**Product:** a horizontal multistage centrifugal pump with its own electric motor, for boosting clean water.

**Who needs it, and why**
- Installers of small booster sets, washing machines and cooling units. They replace worn pumps on existing pipes and bases.

**Duty**
- 1.5 m³/h at 16 m head, running continuously in rooms up to 40 °C.
- Clean water up to 80 °C, pressure class PN 16. Suction is always flooded.
- The drive will also serve a later, stronger pump, so it must give 400 W at the shaft.

**Must fit**
- Inlet on the shaft axis, outlet upward, both Rp 1 (ISO 7/1).
- Shaft 75 mm above the base. Outlet face 165 mm above the base and 60 mm behind the inlet face.
- Four M10 base bolts, 125 mm across and 96 mm along; the outlet axis is 71 mm ahead of the front pair.
- Three-phase supply, 230 or 400 V, 50 Hz, changed over on site. M20 cable entry. The installer fits the motor breaker.

**Limits**
- 340 mm long, 180 mm wide, 210 mm high.
- 12 kg, so that one fitter can place it.
- IP55.

**On site**
- Fill and drain with the pipes connected, also before frost.
- The fitter can see with all covers on whether it turns the right way.
- A worn shaft seal can be changed with hand tools, with the motor left bolted down.

**Business**
- 20,000 a year, at a factory cost of no more than €120.
- We are a pump maker with a strong press shop. Assembly is by hand, and our foundry casts no pure aluminium.

**Design reasoning**

**Head inside a 75 mm shaft height**

The duty is 16 m at 1.5 m³/h. A small centrifugal pump loses about a third of its head between shut-off and duty, so I aim for at least 24 m shut off. A two-pole motor on 50 Hz turns at about 2,800 rpm, and an impeller gives roughly u²/2g at shut-off.

One impeller for 24 m needs a rim speed of √(2 × 9.81 × 24) = 21.7 m/s, which is 148 mm across. With some 43 mm for the passage back and the wall, the casing is 191 mm wide, over the 180 mm limit. Two impellers of 105 mm need a casing of 148 mm. Its radius of 74 mm leaves 1 mm above the base and no room for anything that clamps it. Three impellers need 86 mm; I take 90 mm. Rim speed is then 13.2 m/s, or 8.9 m a stage and about 27 m in all. The casing is 133 mm across and its clamp flange clears the base by 3.5 mm.

A four-pole motor would give a quarter of the head per stage. Twelve stages at 18 mm pitch add 162 mm of length, so it is out.

The impellers sit directly on the overhung motor shaft. A separate pump shaft would need two more bearings of about 12 mm and a coupling of about 30 mm. That is 54 mm on a pump already 306 mm long, against a limit of 340 mm.

**A wet end from the press shop**

At 60,000 impellers a year and €120 a pump, cast stainless impellers and casings cost too much in moulds and machining. We have presses, so everything the water touches between the ports is 316 sheet where it can be. An impeller is two 0.8 mm shrouds with six curved blades 3.5 mm high, laser welded through the sheet. Between stages, a drawn chamber with six return vanes takes out the swirl and leads the water to the next eye. After the third impeller it leaves through eight holes into the space inside the sleeve, and rises to the outlet.

Leakage from each rim back to its eye is limited by a PTFE ring of 30.2 mm bore round the 30 mm impeller neck. It floats in a pocket, so it follows the shaft and need not be aligned.

The casing is a deep-drawn sleeve, 2 mm thick. At 16 bar its plain wall carries 1.6 × 129 / (2 × 2) = 52 MPa, where 316 still yields above 165 MPa at 80 °C. The outlet hole raises that locally, so the outlet socket stands on a foot 47 mm across. The pressure on the 129 mm bore pushes with 20.9 kN, or 5.2 kN on each of four M8 staybolts. Tightened to 16 N m they hold about 10 kN each, so the joint stays shut. The bolts run outside the sleeve from a ductile iron clamp flange to a motor flange of A356 aluminium, hardened to T6. At this size both are sand cast, with draft and with stock on the machined seats.

In iron the motor flange would weigh 265 × (7.2 − 2.7) = 1,190 g more and put the pump at 13.0 kg, over the limit of 12. The clamp flange stays iron, because three holes weaken it. At 16 bar the two bolts on one half of the motor flange pull 20 kN at 51.5 mm from its middle. The water pushes back with 10.45 kN at 27.4 mm, and the sleeve's rim with 9.55 kN at 41.7 mm. That leaves 346 N m on a section modulus of about 5,700 mm³, or 61 MPa, where the alloy yields at about 165 MPa. The staybolts reach 12.5 mm into its threads, which see 10,000 / (π × 8 × 12.5) = 32 MPa of shear.

The sleeve's rim pinches a drawn seal plate against the motor flange as a hard stop. The casing O-ring is squeezed radially, from 4 to 3.3 mm, so bolt stretch cannot open it. At the inlet a 5 mm O-ring is squeezed to 4 mm. It parts suction from discharge, clamps the chambers and takes up their scatter in length.

**A shaft that seals and comes apart**

The shaft is 316, 12 mm at the seal and 10 mm with two flats under the impellers. One M8 nut clamps shrouds and spacers against a shoulder. A 4 mm hexagon socket in the shaft's tip holds it against the nut. Two lapped silicon carbide rings make the seal; a spring and the water pressure close them. To change it, the fitter unscrews the pipes and takes off four bolts, one nut and the stack. The foot is under the motor, which stays bolted down.

The front bearing, a 6203, is locked and takes the thrust, which I estimate at 200 N, still to be tested. The rear 6201 slides against a wave spring, so heat can lengthen the shaft.

**The drive**

I rate the motor at 460 W to have margin over 400 W. Torque is 460 / 293 = 1.6 N m. A rotor 55.4 mm across and 62 mm long then works at 1.57 / (2 × volume) = 5 kPa of shear, modest for a small induction motor. The air gap is 0.3 mm.

The cage would normally be pure aluminium, but our foundry casts none. I use A356, cast round the core. It conducts less well, about 40% IACS, so the 16 bars are generous: pear-shaped, 5.8 mm wide outside and 4.4 mm inside.

At 400 W and 75% efficiency the motor wastes 133 W. A bare barrel of 0.046 m² in still air at 10 W/m²K would run some 290 K over the room. It needs fins and a fan. An extruded finned tube would need a separate terminal box with its own joint and seal. Die casting gives fins, box and screw bosses in one piece, and 20,000 a year pays for the die. That choice serves the cost aim too.

Six leads end on six studs in the box. Three brass links set delta for 230 V or star for 400 V. A second nut holds each lead, so it stays fast when the links are moved.

Nobody can read the direction of a fan at 2,800 rpm by eye. A small flap in the cooling air does it: the fan's swirl throws it to one side, and a window shows black when the direction is right and white when it is wrong.

The foot is a separate 3 mm pressing. Its slots take the M10 pattern.

Bearings, lip seals, O-rings, fasteners, plugs, grommet and ring terminals are bought.

**Building it by hand**

The wound stator is shrunk into the hot housing, its leads folded into the bore and then fed up into the box. The rotor with its bearings goes into the motor flange, and housing and end shield close round it. Then the shaft stands upright, and seal, impellers and chambers drop on from one side, with the vent holes in line with the plugs. Sleeve, clamp flange and staybolts follow, then foot, fan, indicator, cover and terminals.

**Check against the brief**

- Duty: to be tested. I estimate 18 m at 1.7 m³/h.
- 400 W continuous at 40 °C: to be tested for winding temperature.
- PN 16 at 80 °C: to be tested. Wall, bolt and motor flange sums hold, but the clamp flange has still to be worked out across its three holes, and the welded openings and both flanges need a proof test.
- Ports, shaft height and base pattern: met, with both ports Rp 1, the shaft at 75 mm, the outlet face at 75 + 90 = 165 mm and 305 − 245 = 60 mm behind the inlet face, and the slots 125 × 96 mm apart, the front pair 245 − 174 = 71 mm behind the outlet axis. This takes M10 bolts 25 mm long; the fins leave only about 33 mm above the foot at the rear slots. Each front M10 bolt goes in at the outer end of its slot, so the pump has to be pushed aside for it before the rear bolts are in, which is awkward.
- Size: met, at 306 × 158 × 184 mm with the transport caps on, against 340 × 180 × 210 mm.
- Mass: not shown yet. The volumes give 13.05 − 1.19 = 11.9 kg against 12, thanks to the aluminium motor flange. The shared motor and the iron clamp flange leave only 0.1 kg to spare, so winding fill and casting tolerances have to be worked out and the first pumps have to be weighed.
- 230/400 V and M20 entry: met, by the three links and the M20 × 1.5 entry in the box.
- IP55: to be tested. Gasket, lip seals and sealed spigots are there for it.
- Direction visible: to be tested on running pumps.
- Filling: to be tested. The upper plug lies below the top of the sleeve, so the last air has to leave through the outlet pipe. Draining: missed in part. The chambers drain through 1.5 mm holes, but about 6 mm of water can stay below these, and a pool about 10 mm deep stays in the sleeve below the lower plug. Both have air above them, and ice takes up 9% more room, so the pool rises by only 10 × 0.09 = 0.9 mm and should burst nothing. A frost test must confirm this before release. The miss itself stays open: the lower plug must become smaller and sit lower, with the drain holes nearer the rims, and the buyer must be asked whether the few millimetres of water that even then remain may stay.
- Seal change: met, with keys, a spanner and a fitting cone for the new seal.
- Foundry limit: met, as the cage is A356, which costs some slip. Volume: the hours for welding and hand assembly at 20,000 a year are still to be worked out.
- Factory cost: not costed; that has to be done against the €120 before the dies are ordered. Pressed wet parts and the one-piece housing serve it.

The pump does not prime itself, must not run dry, and has no check valve or built-in thermal protector.

design.py (build123d, millimetres) builds the pieces and their assembly, and ends with product, the parts list, where each made piece names the folder of its shop programs. Its other words: bodies: what moves as one, the first standing still; joins: how the copies of a body hold; joints: a tree, each at 0 in the pose drawn; after: joints that move first; holds_by: the pair that keeps a setting, or hand, or load; stops: copies that meet at the end of a range; springs: their two ends; order: each copy with the way it comes from, and how far; show: about six seconds of the product at work; along: threaded on before the wire is fixed; in_place: wound, tied or threaded where it sits; yearly: how many are made in a year; spec: the ratings, loads, sizes and flows of such a product; harnesses: wires and cables with their ends, holds and runs, cut to length. Part 1 of 2:

FILE: design.py
"""Horizontal three-stage centrifugal pump on a fan-cooled induction motor.

Pieces round the shaft are drawn with z along it, toward the inlet, and y up. A size that ends in _Y is a station from the tip of the fan cover.
"""
from math import radians, sqrt, tan

from build123d import *


AXIS_H, LENGTH = 75, 305
PITCHES = {4: 0.7, 5: 0.8, 6: 1, 8: 1.25}
CLEAR = {4: 4.5, 5: 5.5, 6: 6.6, 8: 9}

# Fan cover
COVER_HALF, COVER_SIDE_R, COVER_CORNER_R = 71, 200, 28
COVER_LEN, COVER_WALL, COVER_DRAFT, COVER_DOME_R, COVER_EDGE_R = 59, 2.5, 1, 450, 8
COVER_SCREW_Y, COVER_SCREW_ANGLES = 40, (0, 180)
GRILLE_RINGS, GRILLE_R, GRILLE_STEP, GRILLE_HOLE = (10, 16, 22, 28, 34, 40), 12.5, 7.7, 6
MARKER_D, MARKER_T, MARKER_SEAT = 18, 0.2, 0.3  # 0.1 of adhesive between them
LABEL_T, COVER_LABEL, COVER_LABEL_X, COVER_LABEL_YS = 0.15, (70, 21), 16, (22, 43.5)
MOTOR_LABEL, MOTOR_LABEL_X, MOTOR_LABEL_Y = (16, 78), 50, 102

# Fan
FAN_Y, FAN_D, FAN_DISC_D, FAN_H, FAN_WALL, FAN_BLADES, FAN_SEAT, FAN_GRIP = 33, 120, 96, 20, 2, 9, 10, 0.045

# Stator housing
HOUSING_Y, HOUSING_LEN, BARREL_R = 50, 132, 55.5
FRONT_BORE, REAR_BORE, DIE_STOCK = 105, 103, 0.5
FIN_PITCH, FIN_TIP, FIN_DRAFT, FIN_END = 12.5, 1.8, 1.5, 106
TOP_FINS, SIDE_FINS, BOTTOM_FIN = (65, 64, 61.5), (70, 69.5, 68.5, 65), 60
SHOULDER_X, SHOULDER_TIP, SHOULDER_H, SHOULDER_SLOPE, SHOULDER_END = 37.5, 59, 58, 3, 96
EAR_AT, EAR_R, EAR_T = 48.5, 8, 5
SHIELD_SCREW_R, FOOT_BOSS_H, FOOT_SCREW_X, FOOT_SCREW_YS = 58.5, 62, 25, (85, 160)
LOW_SHOULDER_TIP = 52  # clears the head of an M10 anchor bolt
WEEP_Y, WEEP_ANGLE, WEEP_D = 166, 276.5, 5  # plugged drain for condensate

# Terminal box; heights from the shaft
BOX_Y, BOX_SIZE, BOX_R, BOX_WALL, BOX_H, LID_SCREW_AT = 140.5, 80, 4.5, 2.5, 97, 35.5
LID_SIZE, LID_SKIRT, LID_LEDGE, LID_SEAT, LID_H, LID_CROWN_R, LID_WALL = 84, 3.5, 4, 7.5, 11, 550, 2.2
GASKET_T, GASKET_SET, BOX_POST, LID_POST = 1.5, 1.2, 8.5, 11
BOARD_Y, BOARD, POST_H, POST_X, STUD_PITCH, STUD_GRIP, LINK_W, LINK_T = 132, (64, 34, 10), 65, 27, 15, 4, 8, 0.8
BARRIER, STUD_LEN, NUT_H, WASHER_T = (11, 2.8, 6), 20, 3.2, 0.5
EARTH_Y, ENTRY_Y, ENTRY_H, ENTRY_PAD = 157, 155, 77, 42.5

# Air indicator
INDICATOR_Y, INDICATOR_LEN, INDICATOR_H, INDICATOR_LEG, INDICATOR_WALL = 71, 22, 59, 7, 1.3
BARB_W, BARB_OUT, BARB_H, CATCH_H, CATCH_D = 1.8, 0.6, 1.6, 52.5, 3
FLAP_AT, FLAP_PIN, FLAP_GAP, FLAP_SWING, FLAP_VANE, FLAP_FLAG = 5, 2.4, 0.2, 11, (0.8, 13, 8), (3.4, 14.5, 1)

# Stator and rotor
CORE_Y, CORE_LEN, STATOR_D, STATOR_BORE, AIR_GAP = 79, 62, 104, 56, 0.3
SLOTS, SLOT_IN, SLOT_OUT, SLOT_WIDTHS, SLOT_R, SLOT_MOUTH = 18, 29, 41, (5.8, 10.2), 1.5, 2.2
LINER_T, LINER_CUFF, WEDGE_DEPTH = 0.25, 3, 4.5
HEAD_LEN, HEAD_DS = 19, (93, 58)
PIN_Y, PIN_D, PIN_LEN, KEYWAY = 108, 4, 5, (4.4, 1.8)  # a spring pin keys the core to the hot housing; drawn without its slit
BARS, BAR_ENDS, SKEW, END_RING_T, END_RING_DS = 16, ((24.3, 5.8), (20.8, 4.4)), 360 / SLOTS, 12, (55, 26)  # a bar's ends: (radius of the centre, diameter)

# Winding leads
LEAD_WIRE, PHASE_AMPS = "0.75 mm2 silicone 600 V", 1.2
LEADS = {"V2": "white", "U2": "red", "W2": "orange", "W1": "grey", "V1": "black", "U1": "brown"}  # stud by stud, IEC 60034-8: the links close the delta, and U1, V1, W1 lie toward the cable entry
HEAD_Y, LOOM_D, LOOM_R = CORE_Y + CORE_LEN + LINER_CUFF + HEAD_LEN, 7, 38  # the six lie in a glass sleeve on the face of the front head
LOOM_Y, FORK_Y, FORK_H = HEAD_Y + LOOM_D / 2, 140, 60  # the three long leads fork under the terminal board
LACINGS = {"W": (150, 2.5), "V": (110, 3), "U": (70, LOOM_D / 2), "top": (30, LOOM_D / 2)}  # (degrees from the top, each between two slots; height over the face)
JOINT_BACK, JOINT_PITCH, JOINT_RISE = 32, 8, 15  # the two welds of a phase: degrees behind its lacing, distance apart, slope out of the head
LEAD_HOLE, GROMMET_D, GROMMET_H, GROMMET_LIP = 14, 18, 7, 1.5  # the hole passes the crimped ring terminals one by one
LUG_D, LUG_LEN, LUG_BARREL, LUG_AXIS = 8, 12, (2.8, 5), 1.5  # DIN 46234 4-1

# Shaft and bearings
REAR_BEARING, REAR_BEARING_Y = (12, 32, 10), 46  # 6201
FRONT_BEARING, FRONT_BEARING_Y = (17, 40, 12), 172  # 6203
REAR_LIP, REAR_LIP_Y, FRONT_LIP, FRONT_LIP_Y = (11, 22, 7), 36.5, (15, 30, 5), 187.5  # DIN 3760
LIP_STOP, LIP_LEAD, BEARING_NIP = 1.5, (0.4, 1), 0.2
TAIL_Y, TAIL_D, TAIL_FLAT, ROTOR_SEAT_D, COLLAR_D = 9.5, 10, 4.2, 17, 21.5
SEAL_D, STACK_Y, STACK_D, STACK_FLATS, THREAD_Y, TIP_Y = 12, 230, 10, 8.4, 272.3, 285.5
TIP_KEY, TIP_BORE = 4, (4.1, 5.5)  # a hexagon key holds the shaft against its nut
CLIP_GROOVE_D, FAN_GROOVE_D, GROOVE_W, FAN_CLIP_Y = 16.2, 8, 1.1, 11.8
WAVE_GAP, SLINGER_Y, SLINGER = 2, 195, (28, 14.6, 2)
PLATE_DS, PLATE_T, PLATE_SCREW_R, PLATE_SCREW_SEAT = (62, 34), 4, 26, (9, 2)
SHIELD_WALL, SHIELD_RIM, SHIELD_EAR_T, SPIGOT_LEN, SPIGOT_PLAY = 3, 5, 8, 4, 0.08

# Flanges and staybolts
FLANGE_Y = HOUSING_Y + HOUSING_LEN
STAY_AT, STAY_BOSS_R, STAY_LEN, STAY_HEAD_Y = 51.5, 10.5, 90, 290
FLANGE_R, LUG_T, FLANGE_SEAT, FLANGE_LEN, SAND_STOCK, SAND_DRAFT = 67, 2, 21, 30.5, 2, 1.5
DRAIN_Y, DRAIN_D, DRAIN_LEN, GATE_FLAT = 197, 6, 36.5, 66
CLAMP_Y, CLAMP_T, CLAMP_HALF, CLAMP_SIDE_R, CLAMP_CORNER_R = 281, 17, 71.5, 200, 25
CLAMP_PAD_R, CLAMP_PAD_H = 17, 1.5
CLAMP_RIB, CLAMP_RIB_H, SOCKET_PLAY, BEAD_ROOM = (136, 58), 5, 1.5, 4.5

# Sleeve and ports
SLEEVE_D, SLEEVE_T, SLEEVE_FACE_Y, SLEEVE_BEND = 133, 2, 284, 4
SLEEVE_LEAD, SEAL_PLATE_T = (1.1, 2.2), 2
SEAL_PLATE_Y = FLANGE_Y + FLANGE_SEAT
SLEEVE_Y = SEAL_PLATE_Y + SEAL_PLATE_T
PORT = dict(outside=41, thread=33.25, pitch=2.309, depth=19, core=30.3, relief=34, spigot=37, reach=SLEEVE_T + 3)  # Rp 1, ISO 7/1
PLUG = dict(outside=24, thread=16.66, pitch=1.337, depth=13, core=14.9, relief=17.2, spigot=20, reach=SLEEVE_T)  # G 3/8, ISO 228
OUTLET_Y, OUTLET_H, OUTLET_LEN, PLUG_R, PLUG_SOCKET_LEN = 245, 90, 28, 47, 16
OUTLET_THREAD, OUTLET_FOOT_D = 21, 47
CAP_D, CAP_LEN, CAP_RIM, CAP_THREAD, CAP_RIB = 37, 17, 1, 7, (1.1, 7)  # three turns of moulded thread and a rib to turn it by

# Shaft seal
SEAL_PLATE_D, WELL_D, SEAT_Y, SEAL_RING_LEN = 122.4, 25, 201, 8
PRONG_W, PRONG_X, PRONG_LEN, DRIVER_W, DRIVER_T = 5, 10.3, 19, 16, 1  # the prongs stay in their slots when the spring is free
SPRING_D, SPRING_WIRE, SPRING_FREE, SEAL_WASHER = 16, 1.6, 16, (19, 12.3, 1)
SPRING_Y = SEAT_Y + 2 * SEAL_RING_LEN + SEAL_WASHER[2]

# Stages
STAGES, STAGE_PITCH, IMPELLER_Y, NECK_PLATE_Y = 3, 18, STACK_Y + DRIVER_T, 240.5
IMPELLER_D, NECK_D, NECK_H, THIN, BLADE_LEAD, BLADE_TAIL = 90, 30, 5.2, 0.8, 3, 1.5
BLADE = dict(count=6, radius=35, centre=22, start=27, sweep=69, height=3.5)
VANE = dict(count=6, radius=25, centre=25, start=47, sweep=85, height=5)
CHAMBER_D, CHAMBER_T, EYE_D, VANE_DISC, SPACER = 108, 1, 32, (96, 17, THIN), (15, STACK_D + 0.1, STAGE_PITCH - THIN)
END_SPACER, INLET_PLATE_T, INLET_RING, RIDGE_GAP = (*SPACER[:2], 5), 1.5, (36.5, 5), 0.8
SKIRT_D, SKIRT_H = SEAL_PLATE_D + 1, 2.5
RIM_PLAY, RIM_SHORT = 0.25, 0.28  # a chamber's rim seats in the bend of the next neck plate, that far short of its land
NECK_RING, NECK_LEAD, NECK_POCKET, EXITS, EXIT_D = (38, 30.2, 2.2), 0.9, 2.4, 8, 12
VENT_D, VENT_R = 1.5, 46.5  # each stage vents at the top and drains at the bottom

# Foot
FOOT_Y, FOOT_LEN, FOOT_W, FOOT_T, FOOT_R = 61, 137, 158, 3, 5
FOOT_HOLE, FOOT_HOLE_X, FOOT_HOLE_YS, FOOT_SLOT = 10.5, 62.5, (78, 174), 18
BRIDGE_HALF, BRIDGE_LEN, FOOT_ANGLE = 40, 122, 60
WEEP_ACCESS_X, WEEP_ACCESS_D = -7, 13
FOOT_RISE = AXIS_H - FOOT_BOSS_H - FOOT_T

UP = (Align.CENTER, Align.CENTER, Align.MIN)
DOWN = (Align.CENTER, Align.CENTER, Align.MAX)
CUT = Mode.SUBTRACT


# Features that several pieces share

def turned(*points, mode=Mode.ADD):
    """Revolves an outline of (radius, z) about z."""
    with BuildSketch(Plane.XZ) as section:
        Polygon(*points, align=None)
    revolve(section.sketch, Axis.Z, mode=mode)


def strip(thickness, bend, line, plane=Plane.XY):
    """The section of sheet bent along its middle line, with inside radius bend."""
    with BuildSketch(plane) as section:
        with BuildLine():
            FilletPolyline(*line, radius=bend + thickness / 2)
        trace(line_width=thickness)
    return section.sketch


def pressed(thickness, bend, line):
    """Revolves a sheet section about z."""
    revolve(strip(thickness, bend, line, Plane.XZ), Axis.Z)


def tapped(size, depth):
    """Blind metric thread at the current locations, drilled two pitches deeper."""
    Cylinder(size / 2, depth, align=DOWN, mode=CUT)
    Cylinder((size - PITCHES[size]) / 2, depth + 2 * PITCHES[size], align=DOWN, mode=CUT)


def cushion(half, side_r, corner_r):
    """A square with bowed sides and round corners."""
    with BuildSketch() as outline:
        with BuildLine():
            bow = side_r - half
            corner = sqrt(side_r**2 / 2 - bow**2 / 4) - bow / 2
            for turn in range(0, 360, 90):
                ThreePointArc(*[Vector(p).rotate(Axis.Z, turn) for p in ((corner, -corner), (half, 0), (corner, corner))])
        make_face()
        fillet(outline.vertices(), corner_r)
    return outline.sketch


def corner_centre(half, side_r, corner_r):
    """How far the centre of a corner lies from the middle of that square."""
    bow, reach = side_r - half, side_r - corner_r
    return sqrt(reach**2 - bow**2 / 2) - bow / sqrt(2)


def double_d(play):
    """The bore that takes the flats of the shaft."""
    with BuildSketch() as bore:
        Circle((STACK_D + play) / 2)
        Rectangle(2 * STACK_D, STACK_FLATS + play, mode=Mode.INTERSECT)
    return bore.sketch


def level(height, y=HOUSING_Y):
    """A level plane of the housing, at that height over the shaft and at station y."""
    return Plane((0, height, y - HOUSING_Y), (1, 0, 0), (0, 1, 0))


def radial(angle, radius, z):
    """A plane that faces outward at that angle round z."""
    return Plane(Rot(0, 0, angle) * Plane((radius, 0, z), (0, 1, 0), (1, 0, 0)).location)


def make_ring(outside, bore, height):
    with BuildPart() as ring:
        Cylinder(outside / 2, height, align=UP)
        Hole(bore / 2)
    return ring.part


# Fan end

def cover_body(inset):
    """The solid form of the fan cover, that far inside its skin."""
    with BuildPart() as body:
        with BuildSketch(Plane.XY.offset(COVER_LEN)):
            add(cushion(COVER_HALF - inset, COVER_SIDE_R - inset, COVER_CORNER_R - inset))
        extrude(amount=-COVER_LEN, taper=COVER_DRAFT)
        with Locations((0, 0, COVER_DOME_R)):
            Sphere(COVER_DOME_R - inset, rotation=(90, 0, 0), mode=Mode.INTERSECT)
        fillet(body.faces().filter_by(GeomType.SPHERE)[0].edges(), COVER_EDGE_R - inset)
    return body.part


def cover_corner(y, inset=0):
    """How far the corner of the fan cover lies from the shaft at station y."""
    return corner_centre(COVER_HALF, COVER_SIDE_R, COVER_CORNER_R) + COVER_CORNER_R - inset - (COVER_LEN - y) * tan(radians(COVER_DRAFT))


def cover_side(y, inset=0):
    """The same for the middle of its side."""
    return COVER_HALF - inset - (COVER_LEN - y) * tan(radians(COVER_DRAFT))


def cover_moulding():
    with BuildPart() as cover:
        add(cover_body(0))
        add(cover_body(COVER_WALL), mode=CUT)
        split(bisect_by=Plane.XY.offset(MARKER_SEAT))
        with BuildSketch():
            for ring, count in enumerate(GRILLE_RINGS):
                with PolarLocations(GRILLE_R + ring * GRILLE_STEP, count, 90 if ring % 2 else 0):
                    Circle(GRILLE_HOLE / 2)
        extrude(amount=10, mode=CUT)
    return cover.part


def make_fan_cover():
    with BuildPart() as cover:
        add(cover_moulding())
        with Locations(*[radial(a, cover_side(COVER_SCREW_Y), COVER_SCREW_Y) for a in COVER_SCREW_ANGLES]):
            Hole(CLEAR[4] / 2, 2 * COVER_WALL)
    return cover.part


def make_marker():
    with BuildPart() as marker:
        Cylinder(MARKER_D / 2, MARKER_T, align=DOWN)
    return marker.part


def make_cover_label(y):
    with BuildPart() as label:
        with BuildSketch(Plane((-COVER_LABEL_X, 0, y), (1, 0, 0), (0, 1, 0))):
            RectangleRounded(*COVER_LABEL, 2)
        extrude(amount=2 * COVER_HALF)
        add(cover_body(-LABEL_T), mode=Mode.INTERSECT)
        add(cover_body(0), mode=CUT)
    return label.part


def make_motor_label():
    with BuildPart() as label:
        with BuildSketch():
            RectangleRounded(*MOTOR_LABEL, 2)
        extrude(amount=LABEL_T)
    return label.part


def make_fan():
    """Drawn from its back, which faces the motor."""
    with BuildPart() as fan:
        Cone(FAN_DISC_D / 2, FAN_DISC_D / 2 - 0.1, FAN_WALL, align=UP)
        with BuildSketch():
            Circle(TAIL_D / 2 + 2.5)
            with PolarLocations(FAN_D / 4 + 2, FAN_BLADES):
                Rectangle(FAN_D / 2 - 4, FAN_WALL)
        extrude(amount=FAN_H, taper=0.75)
        with BuildSketch():  # a straight seat on the flatted tail, relieved beyond
            Circle(TAIL_D / 2 - FAN_GRIP)
            split(bisect_by=Plane.XZ.offset(FAN_GRIP - TAIL_FLAT))
        extrude(amount=FAN_SEAT, mode=CUT)
        with Locations((0, 0, FAN_SEAT)):
            Cone(TAIL_D / 2 + 0.2, TAIL_D / 2 + 0.4, FAN_H - FAN_SEAT, align=UP, mode=CUT)
    return fan.part


SHIELD_NOSE, SHIELD_FLOOR, SHIELD_TOP = (y - HOUSING_Y for y in (REAR_LIP_Y - LIP_STOP, REAR_BEARING_Y - WAVE_GAP, REAR_BEARING_Y + REAR_BEARING[2] + 1))


def hub_bore(bearing, lip, mouth, shoulder, stop):
    """(radius, z) from the mouth inward: bearing seat, seal seat and the lip that stops the seal; each seat has its lead-in."""
    way, (wide, long) = 1 if stop > mouth else -1, LIP_LEAD
    return [(bearing / 2 + 0.5, mouth), (bearing / 2, mouth + way * 0.5), (bearing / 2, shoulder), (lip / 2 + wide, shoulder), (lip / 2, shoulder + way * long),
            (lip / 2, stop), (lip / 2 - LIP_STOP, stop), (lip / 2 - LIP_STOP, stop + way * (LIP_STOP + 3))]


SHIELD_BORE = hub_bore(REAR_BEARING[1] + 0.02, REAR_LIP[1], SHIELD_TOP, SHIELD_FLOOR, SHIELD_NOSE + LIP_STOP)  # housing seat 6201, sliding


def shield_casting():
    """z = 0 is the face that bears on the housing."""
    s, hub, nose, floor = DIE_STOCK, REAR_BEARING[1] / 2, SHIELD_NOSE, SHIELD_FLOOR
    spigot, lip, top, web = REAR_BORE / 2, REAR_LIP[1] / 2, SHIELD_TOP, SHIELD_WALL - SHIELD_RIM
    with BuildPart() as shield:
        with BuildSketch(Plane.XZ) as section:
            Polygon((lip - LIP_STOP - s - 0.1, nose), (lip + 3.3, nose), (lip + 3.5, floor - SHIELD_WALL), (hub + 3.3, floor - SHIELD_WALL), (hub + 3.5, -SHIELD_RIM),
                    (BARREL_R - 0.2, -SHIELD_RIM), (BARREL_R, s), (spigot + s + 0.2, s), (spigot + s, SPIGOT_LEN), (spigot - 2.7, SPIGOT_LEN), (spigot - 3, web),
                    (hub + 3.7, web), (hub + 3.2, top), (hub - s, top), (hub - s - 0.4, floor + s), (lip - s, floor + s),
                    (lip - s - 0.3, nose + LIP_STOP + s), (lip - LIP_STOP - s, nose + LIP_STOP + s), align=None)
            fillet(section.vertices().filter_by(lambda v: v.Y == web), 1.5)
        revolve(axis=Axis.Z)
        # Four ears centre the fan cover in its corners, two lugs take its screws
        for reach, count, start, width, depth in ((cover_corner(HOUSING_Y + s, COVER_WALL + 0.1), 4, 45, 11, SHIELD_EAR_T),
                                                  (cover_side(HOUSING_Y + s, COVER_WALL + 0.05), 2, 0, 9, HOUSING_Y - COVER_SCREW_Y + 4.5)):
            with BuildSketch(Plane.XY.offset(s)):
                with PolarLocations((reach + spigot + 1) / 2, count, start):
                    RectangleRounded(reach - spigot - 1, width, width / 4)
            extrude(amount=-depth - s, taper=COVER_DRAFT)
    return shield.part


def make_end_shield():
    spigot = (REAR_BORE - SPIGOT_PLAY) / 2
    with BuildPart() as shield:
        add(shield_casting())
        turned((spigot, 0), (90, 0), (90, 10), (spigot, 10), mode=CUT)
        turned((0, SHIELD_TOP), *SHIELD_BORE, (0, SHIELD_BORE[-1][1]), mode=CUT)
        with PolarLocations(SHIELD_SCREW_R, 4, 45):
            Hole(CLEAR[5] / 2)
        with Locations(*[radial(a, cover_side(COVER_SCREW_Y, COVER_WALL), COVER_SCREW_Y - HOUSING_Y) for a in COVER_SCREW_ANGLES]):
            tapped(4, 9)
    return shield.part


# Stator housing and terminal box

def fin(height):
    """The section of a fin that stands along +y, from inside the barrel."""
    root = FIN_TIP / 2 + (height - 30) * tan(radians(FIN_DRAFT))
    return [(-root, 30), (root, 30), (FIN_TIP / 2, height), (-FIN_TIP / 2, height)]


def box_opening(inset=0, post=BOX_POST):
    """The mouth of the terminal box, between its four screw posts."""
    with BuildSketch() as mouth:
        Rectangle(BOX_SIZE - 2 * (BOX_WALL + inset), BOX_SIZE - 2 * (BOX_WALL + inset))
        with GridLocations(BOX_SIZE, BOX_SIZE, 2, 2):
            RectangleRounded(2 * (post + inset), 2 * (post + inset), BOX_POST - BOX_R + inset, mode=CUT)
        fillet(mouth.vertices().filter_by(lambda v: max(abs(v.X), abs(v.Y)) > BOX_SIZE / 2 - BOX_WALL - inset - 0.01), 1.6 - inset)
    return mouth.sketch


def post_pockets():
    """Pockets that thin the screw posts of the terminal box from the +x side"""
    with BuildPart() as pockets:
        with BuildSketch(Plane.YZ.offset(BOX_SIZE / 2 + 1).shift_origin((BOX_SIZE / 2 + 1, 0, BOX_Y - HOUSING_Y))):
            with Locations((BOX_H - 27, 0)), GridLocations(0, 2 * LID_SCREW_AT - 1, 1, 2):
                SlotOverall(20, 4)
            with Locations((EAR_AT, -LID_SCREW_AT)):
                SlotOverall(10, 4.4)
        extrude(amount=-6.5, taper=4)
    return pockets.part


def housing_casting():
    """z = 0 is the rear face. Fins stand along the four slides of the die."""
    s, front, step = DIE_STOCK, HOUSING_LEN + DIE_STOCK, COVER_LEN + 1 - HOUSING_Y
    with BuildPart() as housing:
        with BuildSketch(Plane.XY.offset(-s)) as section:
            Circle(BARREL_R)
            for k in range(-3, 4):
                for turn in (90, 270):
                    with Locations(Rot(0, 0, turn) * Pos(k * FIN_PITCH, 0)):
                        Polygon(*fin(SIDE_FINS[abs(k)]), align=None)
            for k in range(-2, 3):
                with Locations((k * FIN_PITCH, 0)):
                    Polygon(*fin(TOP_FINS[abs(k)]), align=None)
                    Polygon(*fin(BOTTOM_FIN), align=None, rotation=180)
            fillet(section.vertices().filter_by(lambda v: abs(Vector(v).length - BARREL_R) < 0.1 and abs(v.Y) > 1e-3), 1)
        extrude(amount=front + s)
        with BuildPart(mode=Mode.INTERSECT):
            turned((0, -s), (BARREL_R + 1.5, -s), (COVER_HALF - 4, 1), (COVER_HALF - 4, step), (76, step + 1), (76, FIN_END - 2),
                   (BARREL_R + 1.5, HOUSING_LEN - EAR_T - 2), (BARREL_R + 1.5, front), (0, front))
            with Locations((0, 0, front)), GridLocations(0, 6 * FIN_PITCH, 1, 2):  # the outer side fins run on to brace the ears
                Box(2 * (EAR_AT + EAR_R), 8, front - SHOULDER_END, align=DOWN)
        # Flat shoulders that roof the four corner channels
        with BuildPart():
            with BuildSketch():
                for tip, turn in ((SHOULDER_TIP, 0), (LOW_SHOULDER_TIP, 180)):
                    edge = SHOULDER_H - (tip - SHOULDER_X) * tan(radians(SHOULDER_SLOPE))
                    Polygon((SHOULDER_X - 0.5, 38), (SHOULDER_X + 2.5, 38), (SHOULDER_X + 2.5, SHOULDER_H - 3.5), (tip, edge - FIN_TIP), (tip, edge), (SHOULDER_X, SHOULDER_H), align=None, rotation=turn)
                mirror(about=Plane.YZ)
            extrude(amount=HOUSING_LEN)
            turned((0, step - 1), (90, step + 1), (90, SHOULDER_END), (0, SHOULDER_END + 3), mode=Mode.INTERSECT)
        # Ears for the motor flange, bosses for the end shield and the foot
        with BuildSketch(Plane.XY.offset(HOUSING_LEN - EAR_T)):
            add(ear_plate())
        extrude(amount=EAR_T + s)
        at = SHIELD_SCREW_R / sqrt(2)
        with BuildSketch(Plane.XY.offset(-s)) as boss:
            Polygon((at - 5, 36.5), (at + 4.3, 37.2), (at + 4.3, at + 4.2), (at - 4.6, at + 4.5), align=None)
            fillet(boss.vertices().sort_by_distance((EAR_AT, EAR_AT))[0], 4.2)
            mirror(about=Plane.YZ)
            mirror(about=Plane.XZ)
        extrude(amount=13.5)
        with Locations((0, 0, -s)), PolarLocations(SHIELD_SCREW_R, 4, 45):
            Cone(1.95, 1.6, 11.5, align=UP, mode=CUT)
        for y in FOOT_SCREW_YS:
            with BuildSketch(level(-FOOT_BOSS_H, y)):
                with GridLocations(2 * FOOT_SCREW_X, 0, 2, 1):
                    Circle(5.5)
            extrude(amount=18, taper=-1.5)
            with Locations(level(-FOOT_BOSS_H, y)), GridLocations(2 * FOOT_SCREW_X, 0, 2, 1):
                Cone(2.3, 1.9, 12, align=UP, mode=CUT)
        # Terminal box on its plinth, with the cable entry pad
        with BuildSketch(level(BOX_H, BOX_Y)):
            RectangleRounded(BOX_SIZE, BOX_SIZE, BOX_R)
        extrude(amount=3 * FIN_PITCH - BOX_H, taper=-0.6)
        with BuildSketch(level(SHOULDER_H + 0.5, BOX_Y - BOX_SIZE / 2)):
            Rectangle(2 * SHOULDER_X + 1, 4)
        extrude(amount=-19, taper=-1)
        with BuildSketch(entry_plane()):
            Circle(13)
        extrude(amount=-4, taper=-5)
        with BuildSketch(Plane.XY.offset(front)):  # cored
            with Locations((0, EAR_AT + 1)), GridLocations(2 * LID_SCREW_AT, 0, 2, 1):
                SlotOverall(11, 4.6, rotation=90)
        extrude(amount=-9, taper=4, mode=CUT)
        with BuildPart(mode=CUT):
            add(post_pockets())
            mirror(about=Plane.YZ)
        with BuildPart(mode=CUT):
            with BuildSketch(level(BOX_H, BOX_Y)):
                add(box_opening())
            extrude(amount=44 - BOX_H, taper=1)
            Cylinder(BARREL_R, HOUSING_LEN, align=UP, mode=CUT)
        for x, y in POSTS:
            with BuildSketch(level(POST_H, y)):
                with Locations((x, 0)):
                    Circle(4.5)
            extrude(amount=44 - POST_H, taper=-2)
        with BuildSketch(level(BARREL_R + 1, LOOM_Y)):  # for the leads: ahead of the winding, where a hand reaches it through the open front
            Circle(LEAD_HOLE / 2)
        extrude(amount=-10, taper=3, mode=CUT)
        turned((0, -s), (REAR_BORE / 2 - 0.7, -s), (FRONT_BORE / 2 - 0.45, front), (0, front), mode=CUT)
    return housing.part


POSTS = [(-POST_X, BOARD_Y), (POST_X, BOARD_Y), (POST_X, EARTH_Y)]
CATCH_LEN = SHOULDER_X + 4 - 2 * FIN_PITCH


def ear_plate():
    """The outline on which housing and motor flange meet."""
    with BuildSketch() as plate:
        add(cushion(EAR_AT + EAR_R + 1, 1000, EAR_R))
    return plate.sketch


def entry_plane():
    return radial(180, ENTRY_PAD, ENTRY_Y - HOUSING_Y).shift_origin((-ENTRY_PAD, ENTRY_H, ENTRY_Y - HOUSING_Y))


def weep_plane():
    return radial(WEEP_ANGLE, BARREL_R, WEEP_Y - HOUSING_Y)


def catch_plane():
    """Where the hole for the barbs of the air indicator starts, under the shoulder."""
    return Plane((SHOULDER_X + 2.5, CATCH_H, INDICATOR_Y - HOUSING_Y), (0, 1, 0), (1, 0, 0))


def housing_bore():
    """(radius, z) from the front: flange spigot, stator seat, shield spigot."""
    back, seat_end = CORE_Y - HOUSING_Y, CORE_Y + CORE_LEN + 2 - HOUSING_Y
    return [(FRONT_BORE / 2 + 0.6, HOUSING_LEN), (FRONT_BORE / 2, HOUSING_LEN - 0.6), (FRONT_BORE / 2, seat_end + 2), (STATOR_D / 2, seat_end), (STATOR_D / 2, back),
            (REAR_BORE / 2, back), (REAR_BORE / 2, 0.8), (REAR_BORE / 2 + 0.8, 0)]


def make_stator_housing():
    with BuildPart() as housing:
        add(housing_casting())
        split(bisect_by=Plane.XY)
        split(bisect_by=Plane.XY.offset(HOUSING_LEN), keep=Keep.BOTTOM)
        turned(*housing_bore(), (0, 0), (0, HOUSING_LEN), mode=CUT)
        with Locations((0, 0, HOUSING_LEN)), GridLocations(2 * EAR_AT, 2 * EAR_AT, 2, 2):
            Hole(CLEAR[6] / 2, EAR_T + 1)
        with Locations(-Plane.XY), PolarLocations(SHIELD_SCREW_R, 4, 45):
            tapped(5, 10)
        with Locations(*[-level(-FOOT_BOSS_H, y) for y in FOOT_SCREW_YS]), GridLocations(2 * FOOT_SCREW_X, 0, 2, 1):
            tapped(6, 10.5)
        with Locations(level(BOX_H, BOX_Y)), GridLocations(2 * LID_SCREW_AT, 2 * LID_SCREW_AT, 2, 2):
            tapped(4, 13)
        with Locations(*[level(POST_H, y).location * Pos(x, 0) for x, y in POSTS]):
            tapped(4, 11.5)
        with Locations(level(BARREL_R, PIN_Y)):
            Hole(PIN_D / 2, PIN_LEN)
        with Locations(weep_plane()):
            Hole(WEEP_D / 2, 6)
        with Locations(catch_plane()):
            Cylinder(CATCH_D / 2, CATCH_LEN, align=DOWN, mode=CUT)
        with Locations(entry_plane()):
            Hole(10, 8)  # cable entry M20 x 1.5
    return housing.part


def make_lid():
    """z = 0 is the face that bears on the gasket."""
    with BuildPart() as lid:
        with BuildSketch(Plane.XY.offset(-LID_SKIRT)):
            RectangleRounded(LID_SIZE, LID_SIZE, BOX_R + 2)
        extrude(amount=LID_SKIRT + LID_LEDGE, taper=1.5)
        with BuildPart() as crown:
            with BuildSketch(Plane.XY.offset(LID_LEDGE)):
                RectangleRounded(BOX_SIZE + 1, BOX_SIZE + 1, BOX_R + 0.5)
            extrude(amount=LID_H, taper=2)
            with Locations((0, 0, LID_H - LID_CROWN_R)):
                Cylinder(LID_CROWN_R, 2 * LID_SIZE, rotation=(90, 0, 0), mode=Mode.INTERSECT)
            with BuildSketch(Plane.XY.offset(LID_SEAT)):
                with GridLocations(2 * LID_SCREW_AT + 10, 2 * LID_SCREW_AT + 10, 2, 2):
                    RectangleRounded(19.5, 19.5, 4.75)
            extrude(amount=LID_H, taper=-3, mode=CUT)
            fillet(crown.faces().sort_by(Axis.Z)[-1].edges(), 0.8)
        with BuildSketch():
            RectangleRounded(BOX_SIZE + 0.5, BOX_SIZE + 0.5, BOX_R + 0.25)
        extrude(amount=-LID_SKIRT, taper=-3, mode=CUT)
        with BuildPart(mode=CUT):
            with BuildSketch(Plane.XY.offset(LID_H)):
                add(box_opening(0.6, LID_POST))
            extrude(amount=-LID_H, taper=-3)
            with Locations((0, 0, LID_H - LID_CROWN_R)):
                Cylinder(LID_CROWN_R - LID_WALL, 2 * LID_SIZE, rotation=(90, 0, 0), mode=Mode.INTERSECT)
        with GridLocations(2 * LID_SCREW_AT, 2 * LID_SCREW_AT, 2, 2):
            Cone(CLEAR[4] / 2 + 0.3, CLEAR[4] / 2, LID_SEAT, align=UP, mode=CUT)
    return lid.part


def make_gasket():
    with BuildPart() as gasket:
        with BuildSketch():
            RectangleRounded(BOX_SIZE, BOX_SIZE, BOX_R)
            add(box_opening(0.7), mode=CUT)
            with GridLocations(2 * LID_SCREW_AT, 2 * LID_SCREW_AT, 2, 2):
                Circle(2.1, mode=CUT)
        extrude(amount=GASKET_T / 2, both=True)
    return gasket.part


def make_terminal_board():
    """The barriers along its edges keep the ring terminals from turning."""
    length, width, height = BOARD
    with BuildPart() as board:
        with BuildSketch():
            RectangleRounded(length, width, 5)
        extrude(amount=height, taper=1.5)
        with BuildSketch(Plane.XY.offset(height)):
            with GridLocations(STUD_PITCH, 2 * STUD_PITCH, 4, 2):
                RectangleRounded(*BARRIER[:2], 1)
        extrude(amount=BARRIER[2], taper=2)
        with BuildSketch():
            with GridLocations(STUD_PITCH, STUD_PITCH, 3, 2):
                RegularPolygon(3.7, 6, major_radius=False)
        extrude(amount=height - STUD_GRIP, taper=1, mode=CUT)
        with GridLocations(STUD_PITCH, STUD_PITCH, 3, 2):
            Cone(2.25, 2.05, height, align=UP, mode=CUT)
        with GridLocations(2 * POST_X, 0, 2, 1):
            Cone(CLEAR[4] / 2 + 0.2, CLEAR[4] / 2, height, align=UP, mode=CUT)
    return board.part


def make_link():
    with BuildPart() as link:
        with BuildSketch():
            SlotCenterToCenter(STUD_PITCH, LINK_W, rotation=90)
            with GridLocations(0, STUD_PITCH, 1, 2):
                Circle(2.15, mode=CUT)
        extrude(amount=LINK_T)
    return link.part


INDICATOR_SIDES = (2 * FIN_PITCH + FIN_TIP / 2 + (TOP_FINS[2] - INDICATOR_H) * tan(radians(FIN_DRAFT)), SHOULDER_X)
INDICATOR_W = INDICATOR_SIDES[1] - INDICATOR_SIDES[0] - 0.1


def indicator_room():
    with BuildPart() as room:
        with BuildSketch(Plane.XY.offset(-INDICATOR_WALL)):
            Rectangle(INDICATOR_W - 2 * INDICATOR_WALL, INDICATOR_LEN + 2)
        extrude(amount=-INDICATOR_LEG, taper=-1.5)
    return room.part


def make_indicator():
    """A clip in the cooling air, with +y toward the fan. Its splayed legs are drawn 0.25 into the two fins, and their barbs snap into a cross hole."""
    side, tip, catch = INDICATOR_W / 2, -INDICATOR_LEG, BARB_H - INDICATOR_LEG
    with BuildPart() as clip:
        with BuildSketch():
            Rectangle(INDICATOR_W, INDICATOR_LEN)
        extrude(amount=-INDICATOR_LEG, taper=-1)
        add(indicator_room(), mode=CUT)
        with BuildSketch(Plane.XZ):
            Polygon((side, tip), (side + 0.1, tip), (side + 0.1 + BARB_OUT, catch - 0.4), (side + 0.1 + BARB_OUT, catch), (side, catch), align=None)
            mirror(about=Plane.YZ)
        extrude(amount=BARB_W / 2, both=True)
        with BuildSketch():
            with Locations((-0.5, 0.5 - INDICATOR_LEN / 2)):
                Rectangle(1.6, INDICATOR_LEN / 2 + FLAP_AT - 3, align=(Align.CENTER, Align.MIN))
            with Locations((1.7, 1.2 - INDICATOR_LEN / 2)):
                Rectangle(6, 1.4)
        extrude(amount=2.5, taper=3)
        with BuildSketch():
            with Locations((2.2, 4.5 - INDICATOR_LEN / 2)):
                Rectangle(3.2, 4.4)
        extrude(amount=-2, taper=3, mode=CUT)
        with Locations((0, FLAP_AT)):
            Hole(FLAP_PIN / 2 + 0.1)
    return clip.part


def make_flap():
    """The swirl of the cooling air throws its vane to one side; if the motor runs backward, its white flag shows in the window of the clip"""
    pin, top = FLAP_PIN / 2, -INDICATOR_WALL - FLAP_GAP
    with BuildPart() as flap:
        turned((0, top - FLAP_VANE[2]), (0.7, top - FLAP_VANE[2]), (pin + 0.5, top - 2), (pin + 0.5, top), (pin, top), (pin, 0.05), (pin + 0.4, 0.05), (pin + 0.4, 0.4), (pin - 0.2, 1.6), (0, 1.6))
        with Locations((0, 0, top)):
            Box(*FLAP_VANE, align=(Align.CENTER, Align.MIN, Align.MAX))
            Box(*FLAP_FLAG, align=(Align.CENTER, Align.MAX, Align.MAX))
        with Locations((0, 0, top)):  # the pin is split and its head flatted, so that it snaps through the clip
            Box(5, 0.8, 5, align=UP, mode=CUT)
        with GridLocations(FLAP_PIN + 1, 0, 2, 1):
            Box(1, 5, 5, align=UP, mode=CUT)
    return flap.part


# Stator, rotor and shaft

def slot(inset):
    """The section of a stator slot that lies along +y."""
    inner, outer = SLOT_WIDTHS
    with BuildSketch() as section:
        Polygon((-inner / 2, SLOT_IN), (inner / 2, SLOT_IN), (outer / 2, SLOT_OUT), (-outer / 2, SLOT_OUT), align=None)
        fillet(section.vertices(), SLOT_R)
        if inset:
            offset(amount=-inset)
    return section.sketch


def make_stator_core():
    """The upper keyway slides over the pin; the lower one lets condensate pass."""
    with BuildPart() as core:
        with BuildSketch():
            Circle(STATOR_D / 2 + 0.04)
            Circle(STATOR_BORE / 2, mode=CUT)
            with PolarLocations(0, SLOTS):
                add(slot(0), mode=CUT)
            with PolarLocations(STATOR_BORE / 2, SLOTS, 90):
                Rectangle(4, SLOT_MOUTH, mode=CUT)
            with GridLocations(0, STATOR_D, 1, 2):
                RectangleRounded(KEYWAY[0], 2 * KEYWAY[1], 0.5, mode=CUT)
        extrude(amount=CORE_LEN)
    return core.part


LINER_LEN = CORE_LEN + 2 * LINER_CUFF


def make_slot_liner():
    with BuildPart() as liner:
        with BuildSketch():
            add(slot(0))
            add(slot(LINER_T), mode=CUT)
            with Locations((0, SLOT_IN)):
                Rectangle(SLOT_MOUTH, 2, mode=CUT)
        extrude(amount=LINER_LEN)
    return liner.part


def wedge_section():
    """It lies inside the liner, and shuts the mouth of the slot."""
    with BuildSketch() as section:
        add(slot(LINER_T))
        add(slot(2 * LINER_T), mode=CUT)
        with Locations((0, SLOT_IN)):
            Rectangle(SLOT_WIDTHS[1], 2 * WEDGE_DEPTH, mode=Mode.INTERSECT)
    return section.sketch


def make_slot_wedge():
    with BuildPart() as wedge:
        extrude(wedge_section(), LINER_LEN, dir=(0, 0, 1))
    return wedge.part


def make_winding():
    """Three phases, two poles; the room that the wire and the phase paper of the heads fill."""
    with BuildPart() as winding:
        with BuildSketch(Plane.XZ) as heads:
            with Locations((sum(HEAD_DS) / 4, CORE_LEN / 2)), GridLocations(0, LINER_LEN + HEAD_LEN, 1, 2):
                Rectangle((HEAD_DS[0] - HEAD_DS[1]) / 2, HEAD_LEN)
            fillet(heads.vertices().filter_by(lambda v: v.X > SLOT_OUT or abs(v.Y - CORE_LEN / 2) > CORE_LEN / 2 + HEAD_LEN), 5)
        revolve(axis=Axis.Z)
        with BuildSketch(Plane.XY.offset(-LINER_CUFF)):
            with PolarLocations(0, SLOTS):
                add(slot(LINER_T) - wedge_section())
        extrude(amount=LINER_LEN)
    return winding.part


def rotor_bars():
    """Pear-shaped, so that the teeth between them are parallel; skewed by one stator slot."""
    (outer, wide), (inner, narrow) = BAR_ENDS
    lean = (wide - narrow) / 2 / (outer - inner)
    flank = [Vector(r - d / 2 * lean, d / 2 * sqrt(1 - lean**2)) for r, d in BAR_ENDS]
    with BuildSketch() as section:
        with BuildLine():
            ThreePointArc(flank[0], (outer + wide / 2, 0), (flank[0].X, -flank[0].Y))
            ThreePointArc(flank[1], (inner - narrow / 2, 0), (flank[1].X, -flank[1].Y))
            mirror(Line(*flank), Plane.XZ)
        make_face()
    bar = Solid.extrude_linear_with_rotation(section.face(), (0, 0, 0), (0, 0, CORE_LEN), SKEW)
    return [place * bar for place in PolarLocations(0, BARS).local_locations]


def make_rotor_core(outside=STATOR_BORE - 2 * AIR_GAP):
    with BuildPart() as core:
        Cylinder(outside / 2, CORE_LEN, align=UP)
        Hole(ROTOR_SEAT_D / 2)
        add(rotor_bars(), mode=CUT)
    return core.part


def make_rotor_cage():
    outer, inner = (d / 2 for d in END_RING_DS)
    with BuildPart() as cage:
        turned((inner, 0), (outer, 0), (outer - 0.5, -END_RING_T), (inner + 0.7, -END_RING_T))
        mirror(about=Plane.XY.offset(CORE_LEN / 2))
        add(rotor_bars())
    return cage.part


CLIP_Y = FRONT_BEARING_Y + FRONT_BEARING[2]
# (diameter, station at which it ends, lead-in): fan, lip seal, shaft seat 6201, shoulder, rotor, collar, shaft seat 6203, lip seal, shaft seal, impellers, M8
SHAFT_STEPS = [(TAIL_D, FAN_Y, 0.5), (REAR_LIP[0], REAR_BEARING_Y - 1, 0.5), (REAR_BEARING[0] + 0.01, REAR_BEARING_Y + REAR_BEARING[2], 0.5), (16, CORE_Y - 2, 0.3),
               (ROTOR_SEAT_D + 0.05, CORE_Y + CORE_LEN, 0.5), (COLLAR_D, FRONT_BEARING_Y, 0.3), (FRONT_BEARING[0] + 0.01, FRONT_LIP_Y - 1, 0.3), (FRONT_LIP[0], SLINGER_Y + 3, 0.8),
               (SEAL_D, STACK_Y, 0.3), (STACK_D, THREAD_Y, 0.3), (8, TIP_Y, 0.9)]


def shaft_outline():
    """(radius, z) from tail to tip; each step has its lead-in on the side away from the collar."""
    points, start = [], TAIL_Y
    for d, end, lead in SHAFT_STEPS:
        if start < FRONT_BEARING_Y and not (points and d / 2 - lead < points[-1][0] + 0.1):  # a low step is all lead-in
            points += [(d / 2 - lead, start)]
        points += [(d / 2, start + lead * (start < FRONT_BEARING_Y))]
        points += [(d / 2, end - lead), (d / 2 - lead, end)] if end >= FRONT_BEARING_Y else [(d / 2, end)]
        start = end
    return [(r, y - TAIL_Y) for r, y in points]


def make_shaft():
    with BuildPart() as shaft:
        turned((0, 0), *shaft_outline(), (0, TIP_Y - TAIL_Y))
        with Locations((0, 0, CLIP_Y - TAIL_Y)):
            add(make_ring(COLLAR_D, CLIP_GROOVE_D, GROOVE_W), mode=CUT)  # DIN 471
        with Locations((0, 0, FAN_CLIP_Y - TAIL_Y)):
            add(make_ring(COLLAR_D, FAN_GROOVE_D, GROOVE_W), mode=CUT)  # DIN 6799
        with Locations((0, TAIL_FLAT + 2, 0)):
            Box(TAIL_D, 4, FAN_Y - TAIL_Y, align=UP, mode=CUT)
        with Locations((0, 0, STACK_Y - TAIL_Y)), GridLocations(0, STACK_FLATS + 4, 1, 2):
            Box(STACK_D, 4, THREAD_Y - STACK_Y, align=UP, mode=CUT)
        with Locations((0, 0, TIP_Y - TAIL_Y)):
            Hole(TIP_BORE[0] / 2, TIP_BORE[1])
        with BuildSketch(Plane.XY.offset(TIP_Y - TAIL_Y)):
            RegularPolygon(TIP_KEY / 2, 6, major_radius=False)
        extrude(amount=-TIP_KEY, mode=CUT)
    return shaft.part


def make_bearing_plate():
    with BuildPart() as plate:
        add(make_ring(*PLATE_DS, PLATE_T))
        with PolarLocations(PLATE_SCREW_R, 3, 90):
            Hole(2)  # M4
    return plate.part


# Flanges

HUB_END, CAVITY_FLOOR = FRONT_BEARING_Y + BEARING_NIP - FLANGE_Y, FRONT_LIP_Y + FRONT_LIP[2] + LIP_STOP - FLANGE_Y
FLANGE_BORE = hub_bore(FRONT_BEARING[1], FRONT_LIP[1], HUB_END, CLIP_Y - FLANGE_Y, CAVITY_FLOOR - LIP_STOP)  # housing seat 6203
PILOT_D = SEAL_PLATE_D - 2 * SEAL_PLATE_T - 0.3
NEST_D, CLAMP_SEAT_R = SLEEVE_D + 0.5, SLEEVE_D / 2 + 0.05


def flange_casting():
    """z = 0 is the face that bears on the housing. Two rings back the seal plate; the inner one holds the slinger."""
    s, hub, top, bore = SAND_STOCK, HUB_END, FLANGE_LEN + SAND_STOCK, FRONT_LIP[1] / 2 - LIP_STOP - SAND_STOCK
    with BuildPart() as flange:
        with BuildSketch(Plane.XZ) as section:
            Polygon((bore + 0.5, hub - s), (31, hub - s), (31.5, 1), (46.5, 1), (47, -SPIGOT_LEN - s), (FRONT_BORE / 2 + s, -SPIGOT_LEN - s), (FRONT_BORE / 2 + s + 0.3, LUG_T),
                    (FLANGE_R, LUG_T), (FLANGE_R - 0.8, top), (55.5, top), (54.8, 8),
                    (39.5, 8), (38.5, top), (33, top), (32.3, CAVITY_FLOOR + s), (bore + 0.5, CAVITY_FLOOR + s), (bore, LUG_T), align=None)
            fillet(section.vertices().filter_by(lambda v: v.Y in (1, 8)), 3)
        revolve(axis=Axis.Z)
        with BuildPart(mode=Mode.PRIVATE) as ears:
            extrude(ear_plate(), LUG_T + s, taper=SAND_DRAFT)
            Hole(FRONT_BORE / 2)
        with Locations(-Plane.XY.offset(LUG_T)):
            add(ears.part)
        with BuildSketch(Plane.XY.offset(LUG_T)):
            with GridLocations(2 * STAY_AT, 2 * STAY_AT, 2, 2):
                Circle(STAY_BOSS_R)
        extrude(amount=top - LUG_T, taper=SAND_DRAFT)
    return flange.part


def make_motor_flange():
    spigot, pilot = (FRONT_BORE - SPIGOT_PLAY) / 2, PILOT_D / 2
    with BuildPart() as flange:
        add(flange_casting())
        turned((0, -20), (90, -20), (90, 0), (spigot, 0), (spigot, 0.5 - SPIGOT_LEN), (spigot - 0.5, -SPIGOT_LEN), (40, -SPIGOT_LEN), (40, HUB_END),
               *FLANGE_BORE[:-1], (FLANGE_BORE[-1][0], CAVITY_FLOOR), (32, CAVITY_FLOOR), (32, 40), (0, 40), mode=CUT)
        split(bisect_by=Plane.XY.offset(FLANGE_LEN), keep=Keep.BOTTOM)
        split(bisect_by=Plane.YZ.offset(GATE_FLAT), keep=Keep.BOTTOM)  # where the gate is milled off
        turned((pilot, FLANGE_SEAT), (NEST_D / 2, FLANGE_SEAT), (NEST_D / 2, FLANGE_LEN), (pilot - 1.5, FLANGE_LEN), (pilot, FLANGE_LEN - 1.5), mode=CUT)
        with Locations((0, 0, FLANGE_LEN)), GridLocations(2 * STAY_AT, 2 * STAY_AT, 2, 2):
            tapped(8, 14.5)
        with Locations(-Plane.XY), GridLocations(2 * EAR_AT, 2 * EAR_AT, 2, 2):
            tapped(6, 8.5)
        with Locations((0, 0, CAVITY_FLOOR)), PolarLocations(PLATE_SCREW_R, 3, 90):
            CounterBoreHole(CLEAR[4] / 2, PLATE_SCREW_SEAT[0] / 2, PLATE_SCREW_SEAT[1])
        with Locations(*[radial(a, FLANGE_R, DRAIN_Y - FLANGE_Y) for a in (0, 180, 270)]):
            Hole(DRAIN_D / 2, DRAIN_LEN)
    return flange.part


SOCKETS = [(PORT["outside"] / 2, 0), (PLUG["outside"] / 2, PLUG_R), (PLUG["outside"] / 2, -PLUG_R)]  # (radius, height over the shaft)


def clamp_casting():
    """z = 0 is the face toward the motor. The rib carries the pressure past the three socket holes."""
    with BuildPart() as clamp:
        with BuildSketch():
            add(cushion(CLAMP_HALF, CLAMP_SIDE_R, CLAMP_CORNER_R))
        extrude(amount=CLAMP_T, taper=SAND_DRAFT)
        with BuildSketch(Plane.XY.offset(CLAMP_T)):
            SlotOverall(*CLAMP_RIB, rotation=90)
        extrude(amount=CLAMP_RIB_H, taper=5)
        with BuildPart():  # pads round the staybolts
            with GridLocations(2 * STAY_AT, 2 * STAY_AT, 2, 2):
                Cone(CLAMP_PAD_R - 0.2, CLAMP_PAD_R, CLAMP_PAD_H, align=DOWN)
            with PolarLocations(corner_centre(CLAMP_HALF, CLAMP_SIDE_R, CLAMP_CORNER_R), 4, 45):
                Cone(CLAMP_CORNER_R - 0.4, CLAMP_CORNER_R - 0.2, CLAMP_PAD_H, align=DOWN, mode=Mode.INTERSECT)
            Cone(CLAMP_SEAT_R + 0.7, CLAMP_SEAT_R + 0.5, CLAMP_PAD_H, align=DOWN, mode=CUT)
        for r, y in SOCKETS:
            with Locations((0, y)):
                Cone(r + SOCKET_PLAY, r + SOCKET_PLAY + 0.8, CLAMP_T + CLAMP_RIB_H, align=UP, mode=CUT)
    return clamp.part

def make_clamp_flange():
    sink = SLEEVE_FACE_Y - CLAMP_Y + BEAD_ROOM
    with BuildPart() as clamp:
        add(clamp_casting())
        with BuildPart(mode=CUT) as seat:  # it follows the corner of the sleeve, so that the bolts bear over the wall
            with Locations((0, 0, SLEEVE_FACE_Y - CLAMP_Y)):
                Cylinder(CLAMP_SEAT_R, CLAMP_T, align=DOWN)
            fillet(seat.edges().sort_by(Axis.Z)[-1], SLEEVE_BEND + SLEEVE_T)
        for r, y in SOCKETS:  # chamfers clear the weld beads
            with Locations((0, y)):
                Cone(r + sink, r, sink, align=UP, mode=CUT)
        with Locations((0, 0, CLAMP_T)), GridLocations(2 * STAY_AT, 2 * STAY_AT, 2, 2):
            CounterBoreHole(CLEAR[8] / 2, 7, CLAMP_Y + CLAMP_T - STAY_HEAD_Y)
    return clamp.part


# Wet end. A pressing is given by its thickness, its inside radius and its middle line.

def sleeve_form():
    r, top = (SLEEVE_D - SLEEVE_T) / 2, SLEEVE_FACE_Y - SLEEVE_Y - SLEEVE_T / 2
    return SLEEVE_T, SLEEVE_BEND, [(PORT["spigot"] / 2 + 0.1, top), (r, top), (r, 0)]


def seal_plate_form():
    m = SEAL_PLATE_T / 2
    wall, top, well, floor = SEAL_PLATE_D / 2 - m, FLANGE_LEN - FLANGE_SEAT + m, WELL_D / 2 + m, SEAT_Y - SEAL_PLATE_Y - m
    return SEAL_PLATE_T, 2, [(8, floor), (well, floor), (well, top - 5), (32, top), (wall, top), (wall, m), (SLEEVE_D / 2, m)]


def chamber_form():
    r, m = (CHAMBER_D - CHAMBER_T) / 2, CHAMBER_T / 2
    return CHAMBER_T, 2, [(EYE_D / 2, m), (r, m), (r, STAGE_PITCH - THIN - RIM_SHORT)]


LAST_CHAMBER_Y = FLANGE_Y + FLANGE_LEN + SEAL_PLATE_T
EXIT_Y = NECK_PLATE_Y - 12


def last_chamber_form():
    """It stands on the seal plate, and its skirt centres it on the plate's corner."""
    r, m, knee = (CHAMBER_D - CHAMBER_T) / 2, CHAMBER_T / 2, SKIRT_D / 2 - SKIRT_H
    top = NECK_PLATE_Y - THIN - LAST_CHAMBER_Y - m
    return CHAMBER_T, 2, [(IMPELLER_D / 2 + 3, top), (r, top), (r, m), (knee, m), (knee + SKIRT_H + m, -SKIRT_H)]


def neck_plate_form():
    """z = 0 is the land that is welded under the chamber, far from the neck ring; the rim centres the next chamber."""
    m, pocket, rim = THIN / 2, NECK_RING[0] / 2 + 0.7, CHAMBER_D / 2 + RIM_PLAY + THIN / 2
    return THIN, THIN, [(EYE_D / 2, -NECK_POCKET - m), (pocket, -NECK_POCKET - m), (pocket + 1, -2 * THIN - m), (VENT_R - 6.5, -2 * THIN - m), (VENT_R - 3.5, -m), (rim, -m), (rim, -5)]


def inlet_plate_form():
    """The inlet O-ring lies inside its stiffening ridge; it parts suction from discharge, and clamps the chambers."""
    m = INLET_PLATE_T / 2
    top = SLEEVE_FACE_Y - SLEEVE_T - NECK_PLATE_Y - (STAGES - 1) * STAGE_PITCH - RIDGE_GAP - m
    return INLET_PLATE_T, 2, [(EYE_D / 2, m), (24, m), (30, top), (36, top), (VENT_R - 2.5, m), (CHAMBER_D / 2, m)]


def front_shroud_form():
    r, m = (NECK_D - THIN) / 2, THIN / 2
    return THIN, 1.2, [(r, NECK_H), (r, m), (IMPELLER_D / 2, m)]


def make_pressing(form):
    with BuildPart() as pressing:
        pressed(*form)
    return pressing.part


def make_vented(form):
    with BuildPart() as pressing:
        pressed(*form)
        with GridLocations(0, 2 * VENT_R, 1, 2):
            Hole(VENT_D / 2)
    return pressing.part


def make_neck_ring():
    """Its lead-in finds the neck of the impeller from anywhere in the pocket."""
    with BuildPart() as ring:
        add(make_ring(*NECK_RING))
        chamfer(ring.faces().sort_by(Axis.Z)[-1].inner_wires()[0].edges(), NECK_LEAD)
    return ring.part


def make_sleeve():
    with BuildPart() as sleeve:
        pressed(*sleeve_form())
        Cone(SLEEVE_D / 2 - SLEEVE_T + SLEEVE_LEAD[0], SLEEVE_D / 2 - SLEEVE_T - SLEEVE_LEAD[0], 2 * SLEEVE_LEAD[1], align=UP, mode=CUT)  # lead-in for the O-ring
        with GridLocations(0, 2 * PLUG_R, 1, 2):
            Hole(PLUG["spigot"] / 2 + 0.1)
        with Locations(radial(90, SLEEVE_D / 2, OUTLET_Y - SLEEVE_Y)):
            Hole(PORT["core"] / 2, 10)
    return sleeve.part


def make_last_chamber():
    with BuildPart() as chamber:
        pressed(*last_chamber_form())
        Cylinder(SKIRT_D / 2, LENGTH, mode=Mode.INTERSECT)
        with Locations(*[radial(k * 360 / EXITS, CHAMBER_D / 2, EXIT_Y - LAST_CHAMBER_Y) for k in range(EXITS)]):
            Cylinder(EXIT_D / 2, 6, mode=CUT)
    return chamber.part


def socket_bore(port, length):
    """(radius, z) from the mouth at z = 0: lead-in, thread, relief."""
    r, relief = port["thread"] / 2, port["relief"] / 2
    return [(r + 0.3, 0), (r, -0.3), (r, -port["depth"]), (relief, -port["depth"]), (relief, -length)]


def make_socket(port, length):
    r, spigot, end = port["outside"] / 2, port["spigot"] / 2, length + port["reach"]
    with BuildPart() as socket:
        turned(*socket_bore(port, end), (spigot, -end), (spigot, -length), (r, -length), (r, -0.3), (r - 0.3, 0))
    return socket.part


def outlet_outline():
    """(radius, z) from the mouth; the heavy foot spreads the load of the pipe over the sleeve."""
    r, foot = PORT["outside"] / 2, OUTLET_FOOT_D / 2
    return [(r - 0.3, 0), (r, -0.3), (r, -PORT["depth"]), (foot, r - foot - PORT["depth"]), (foot, -OUTLET_LEN)]
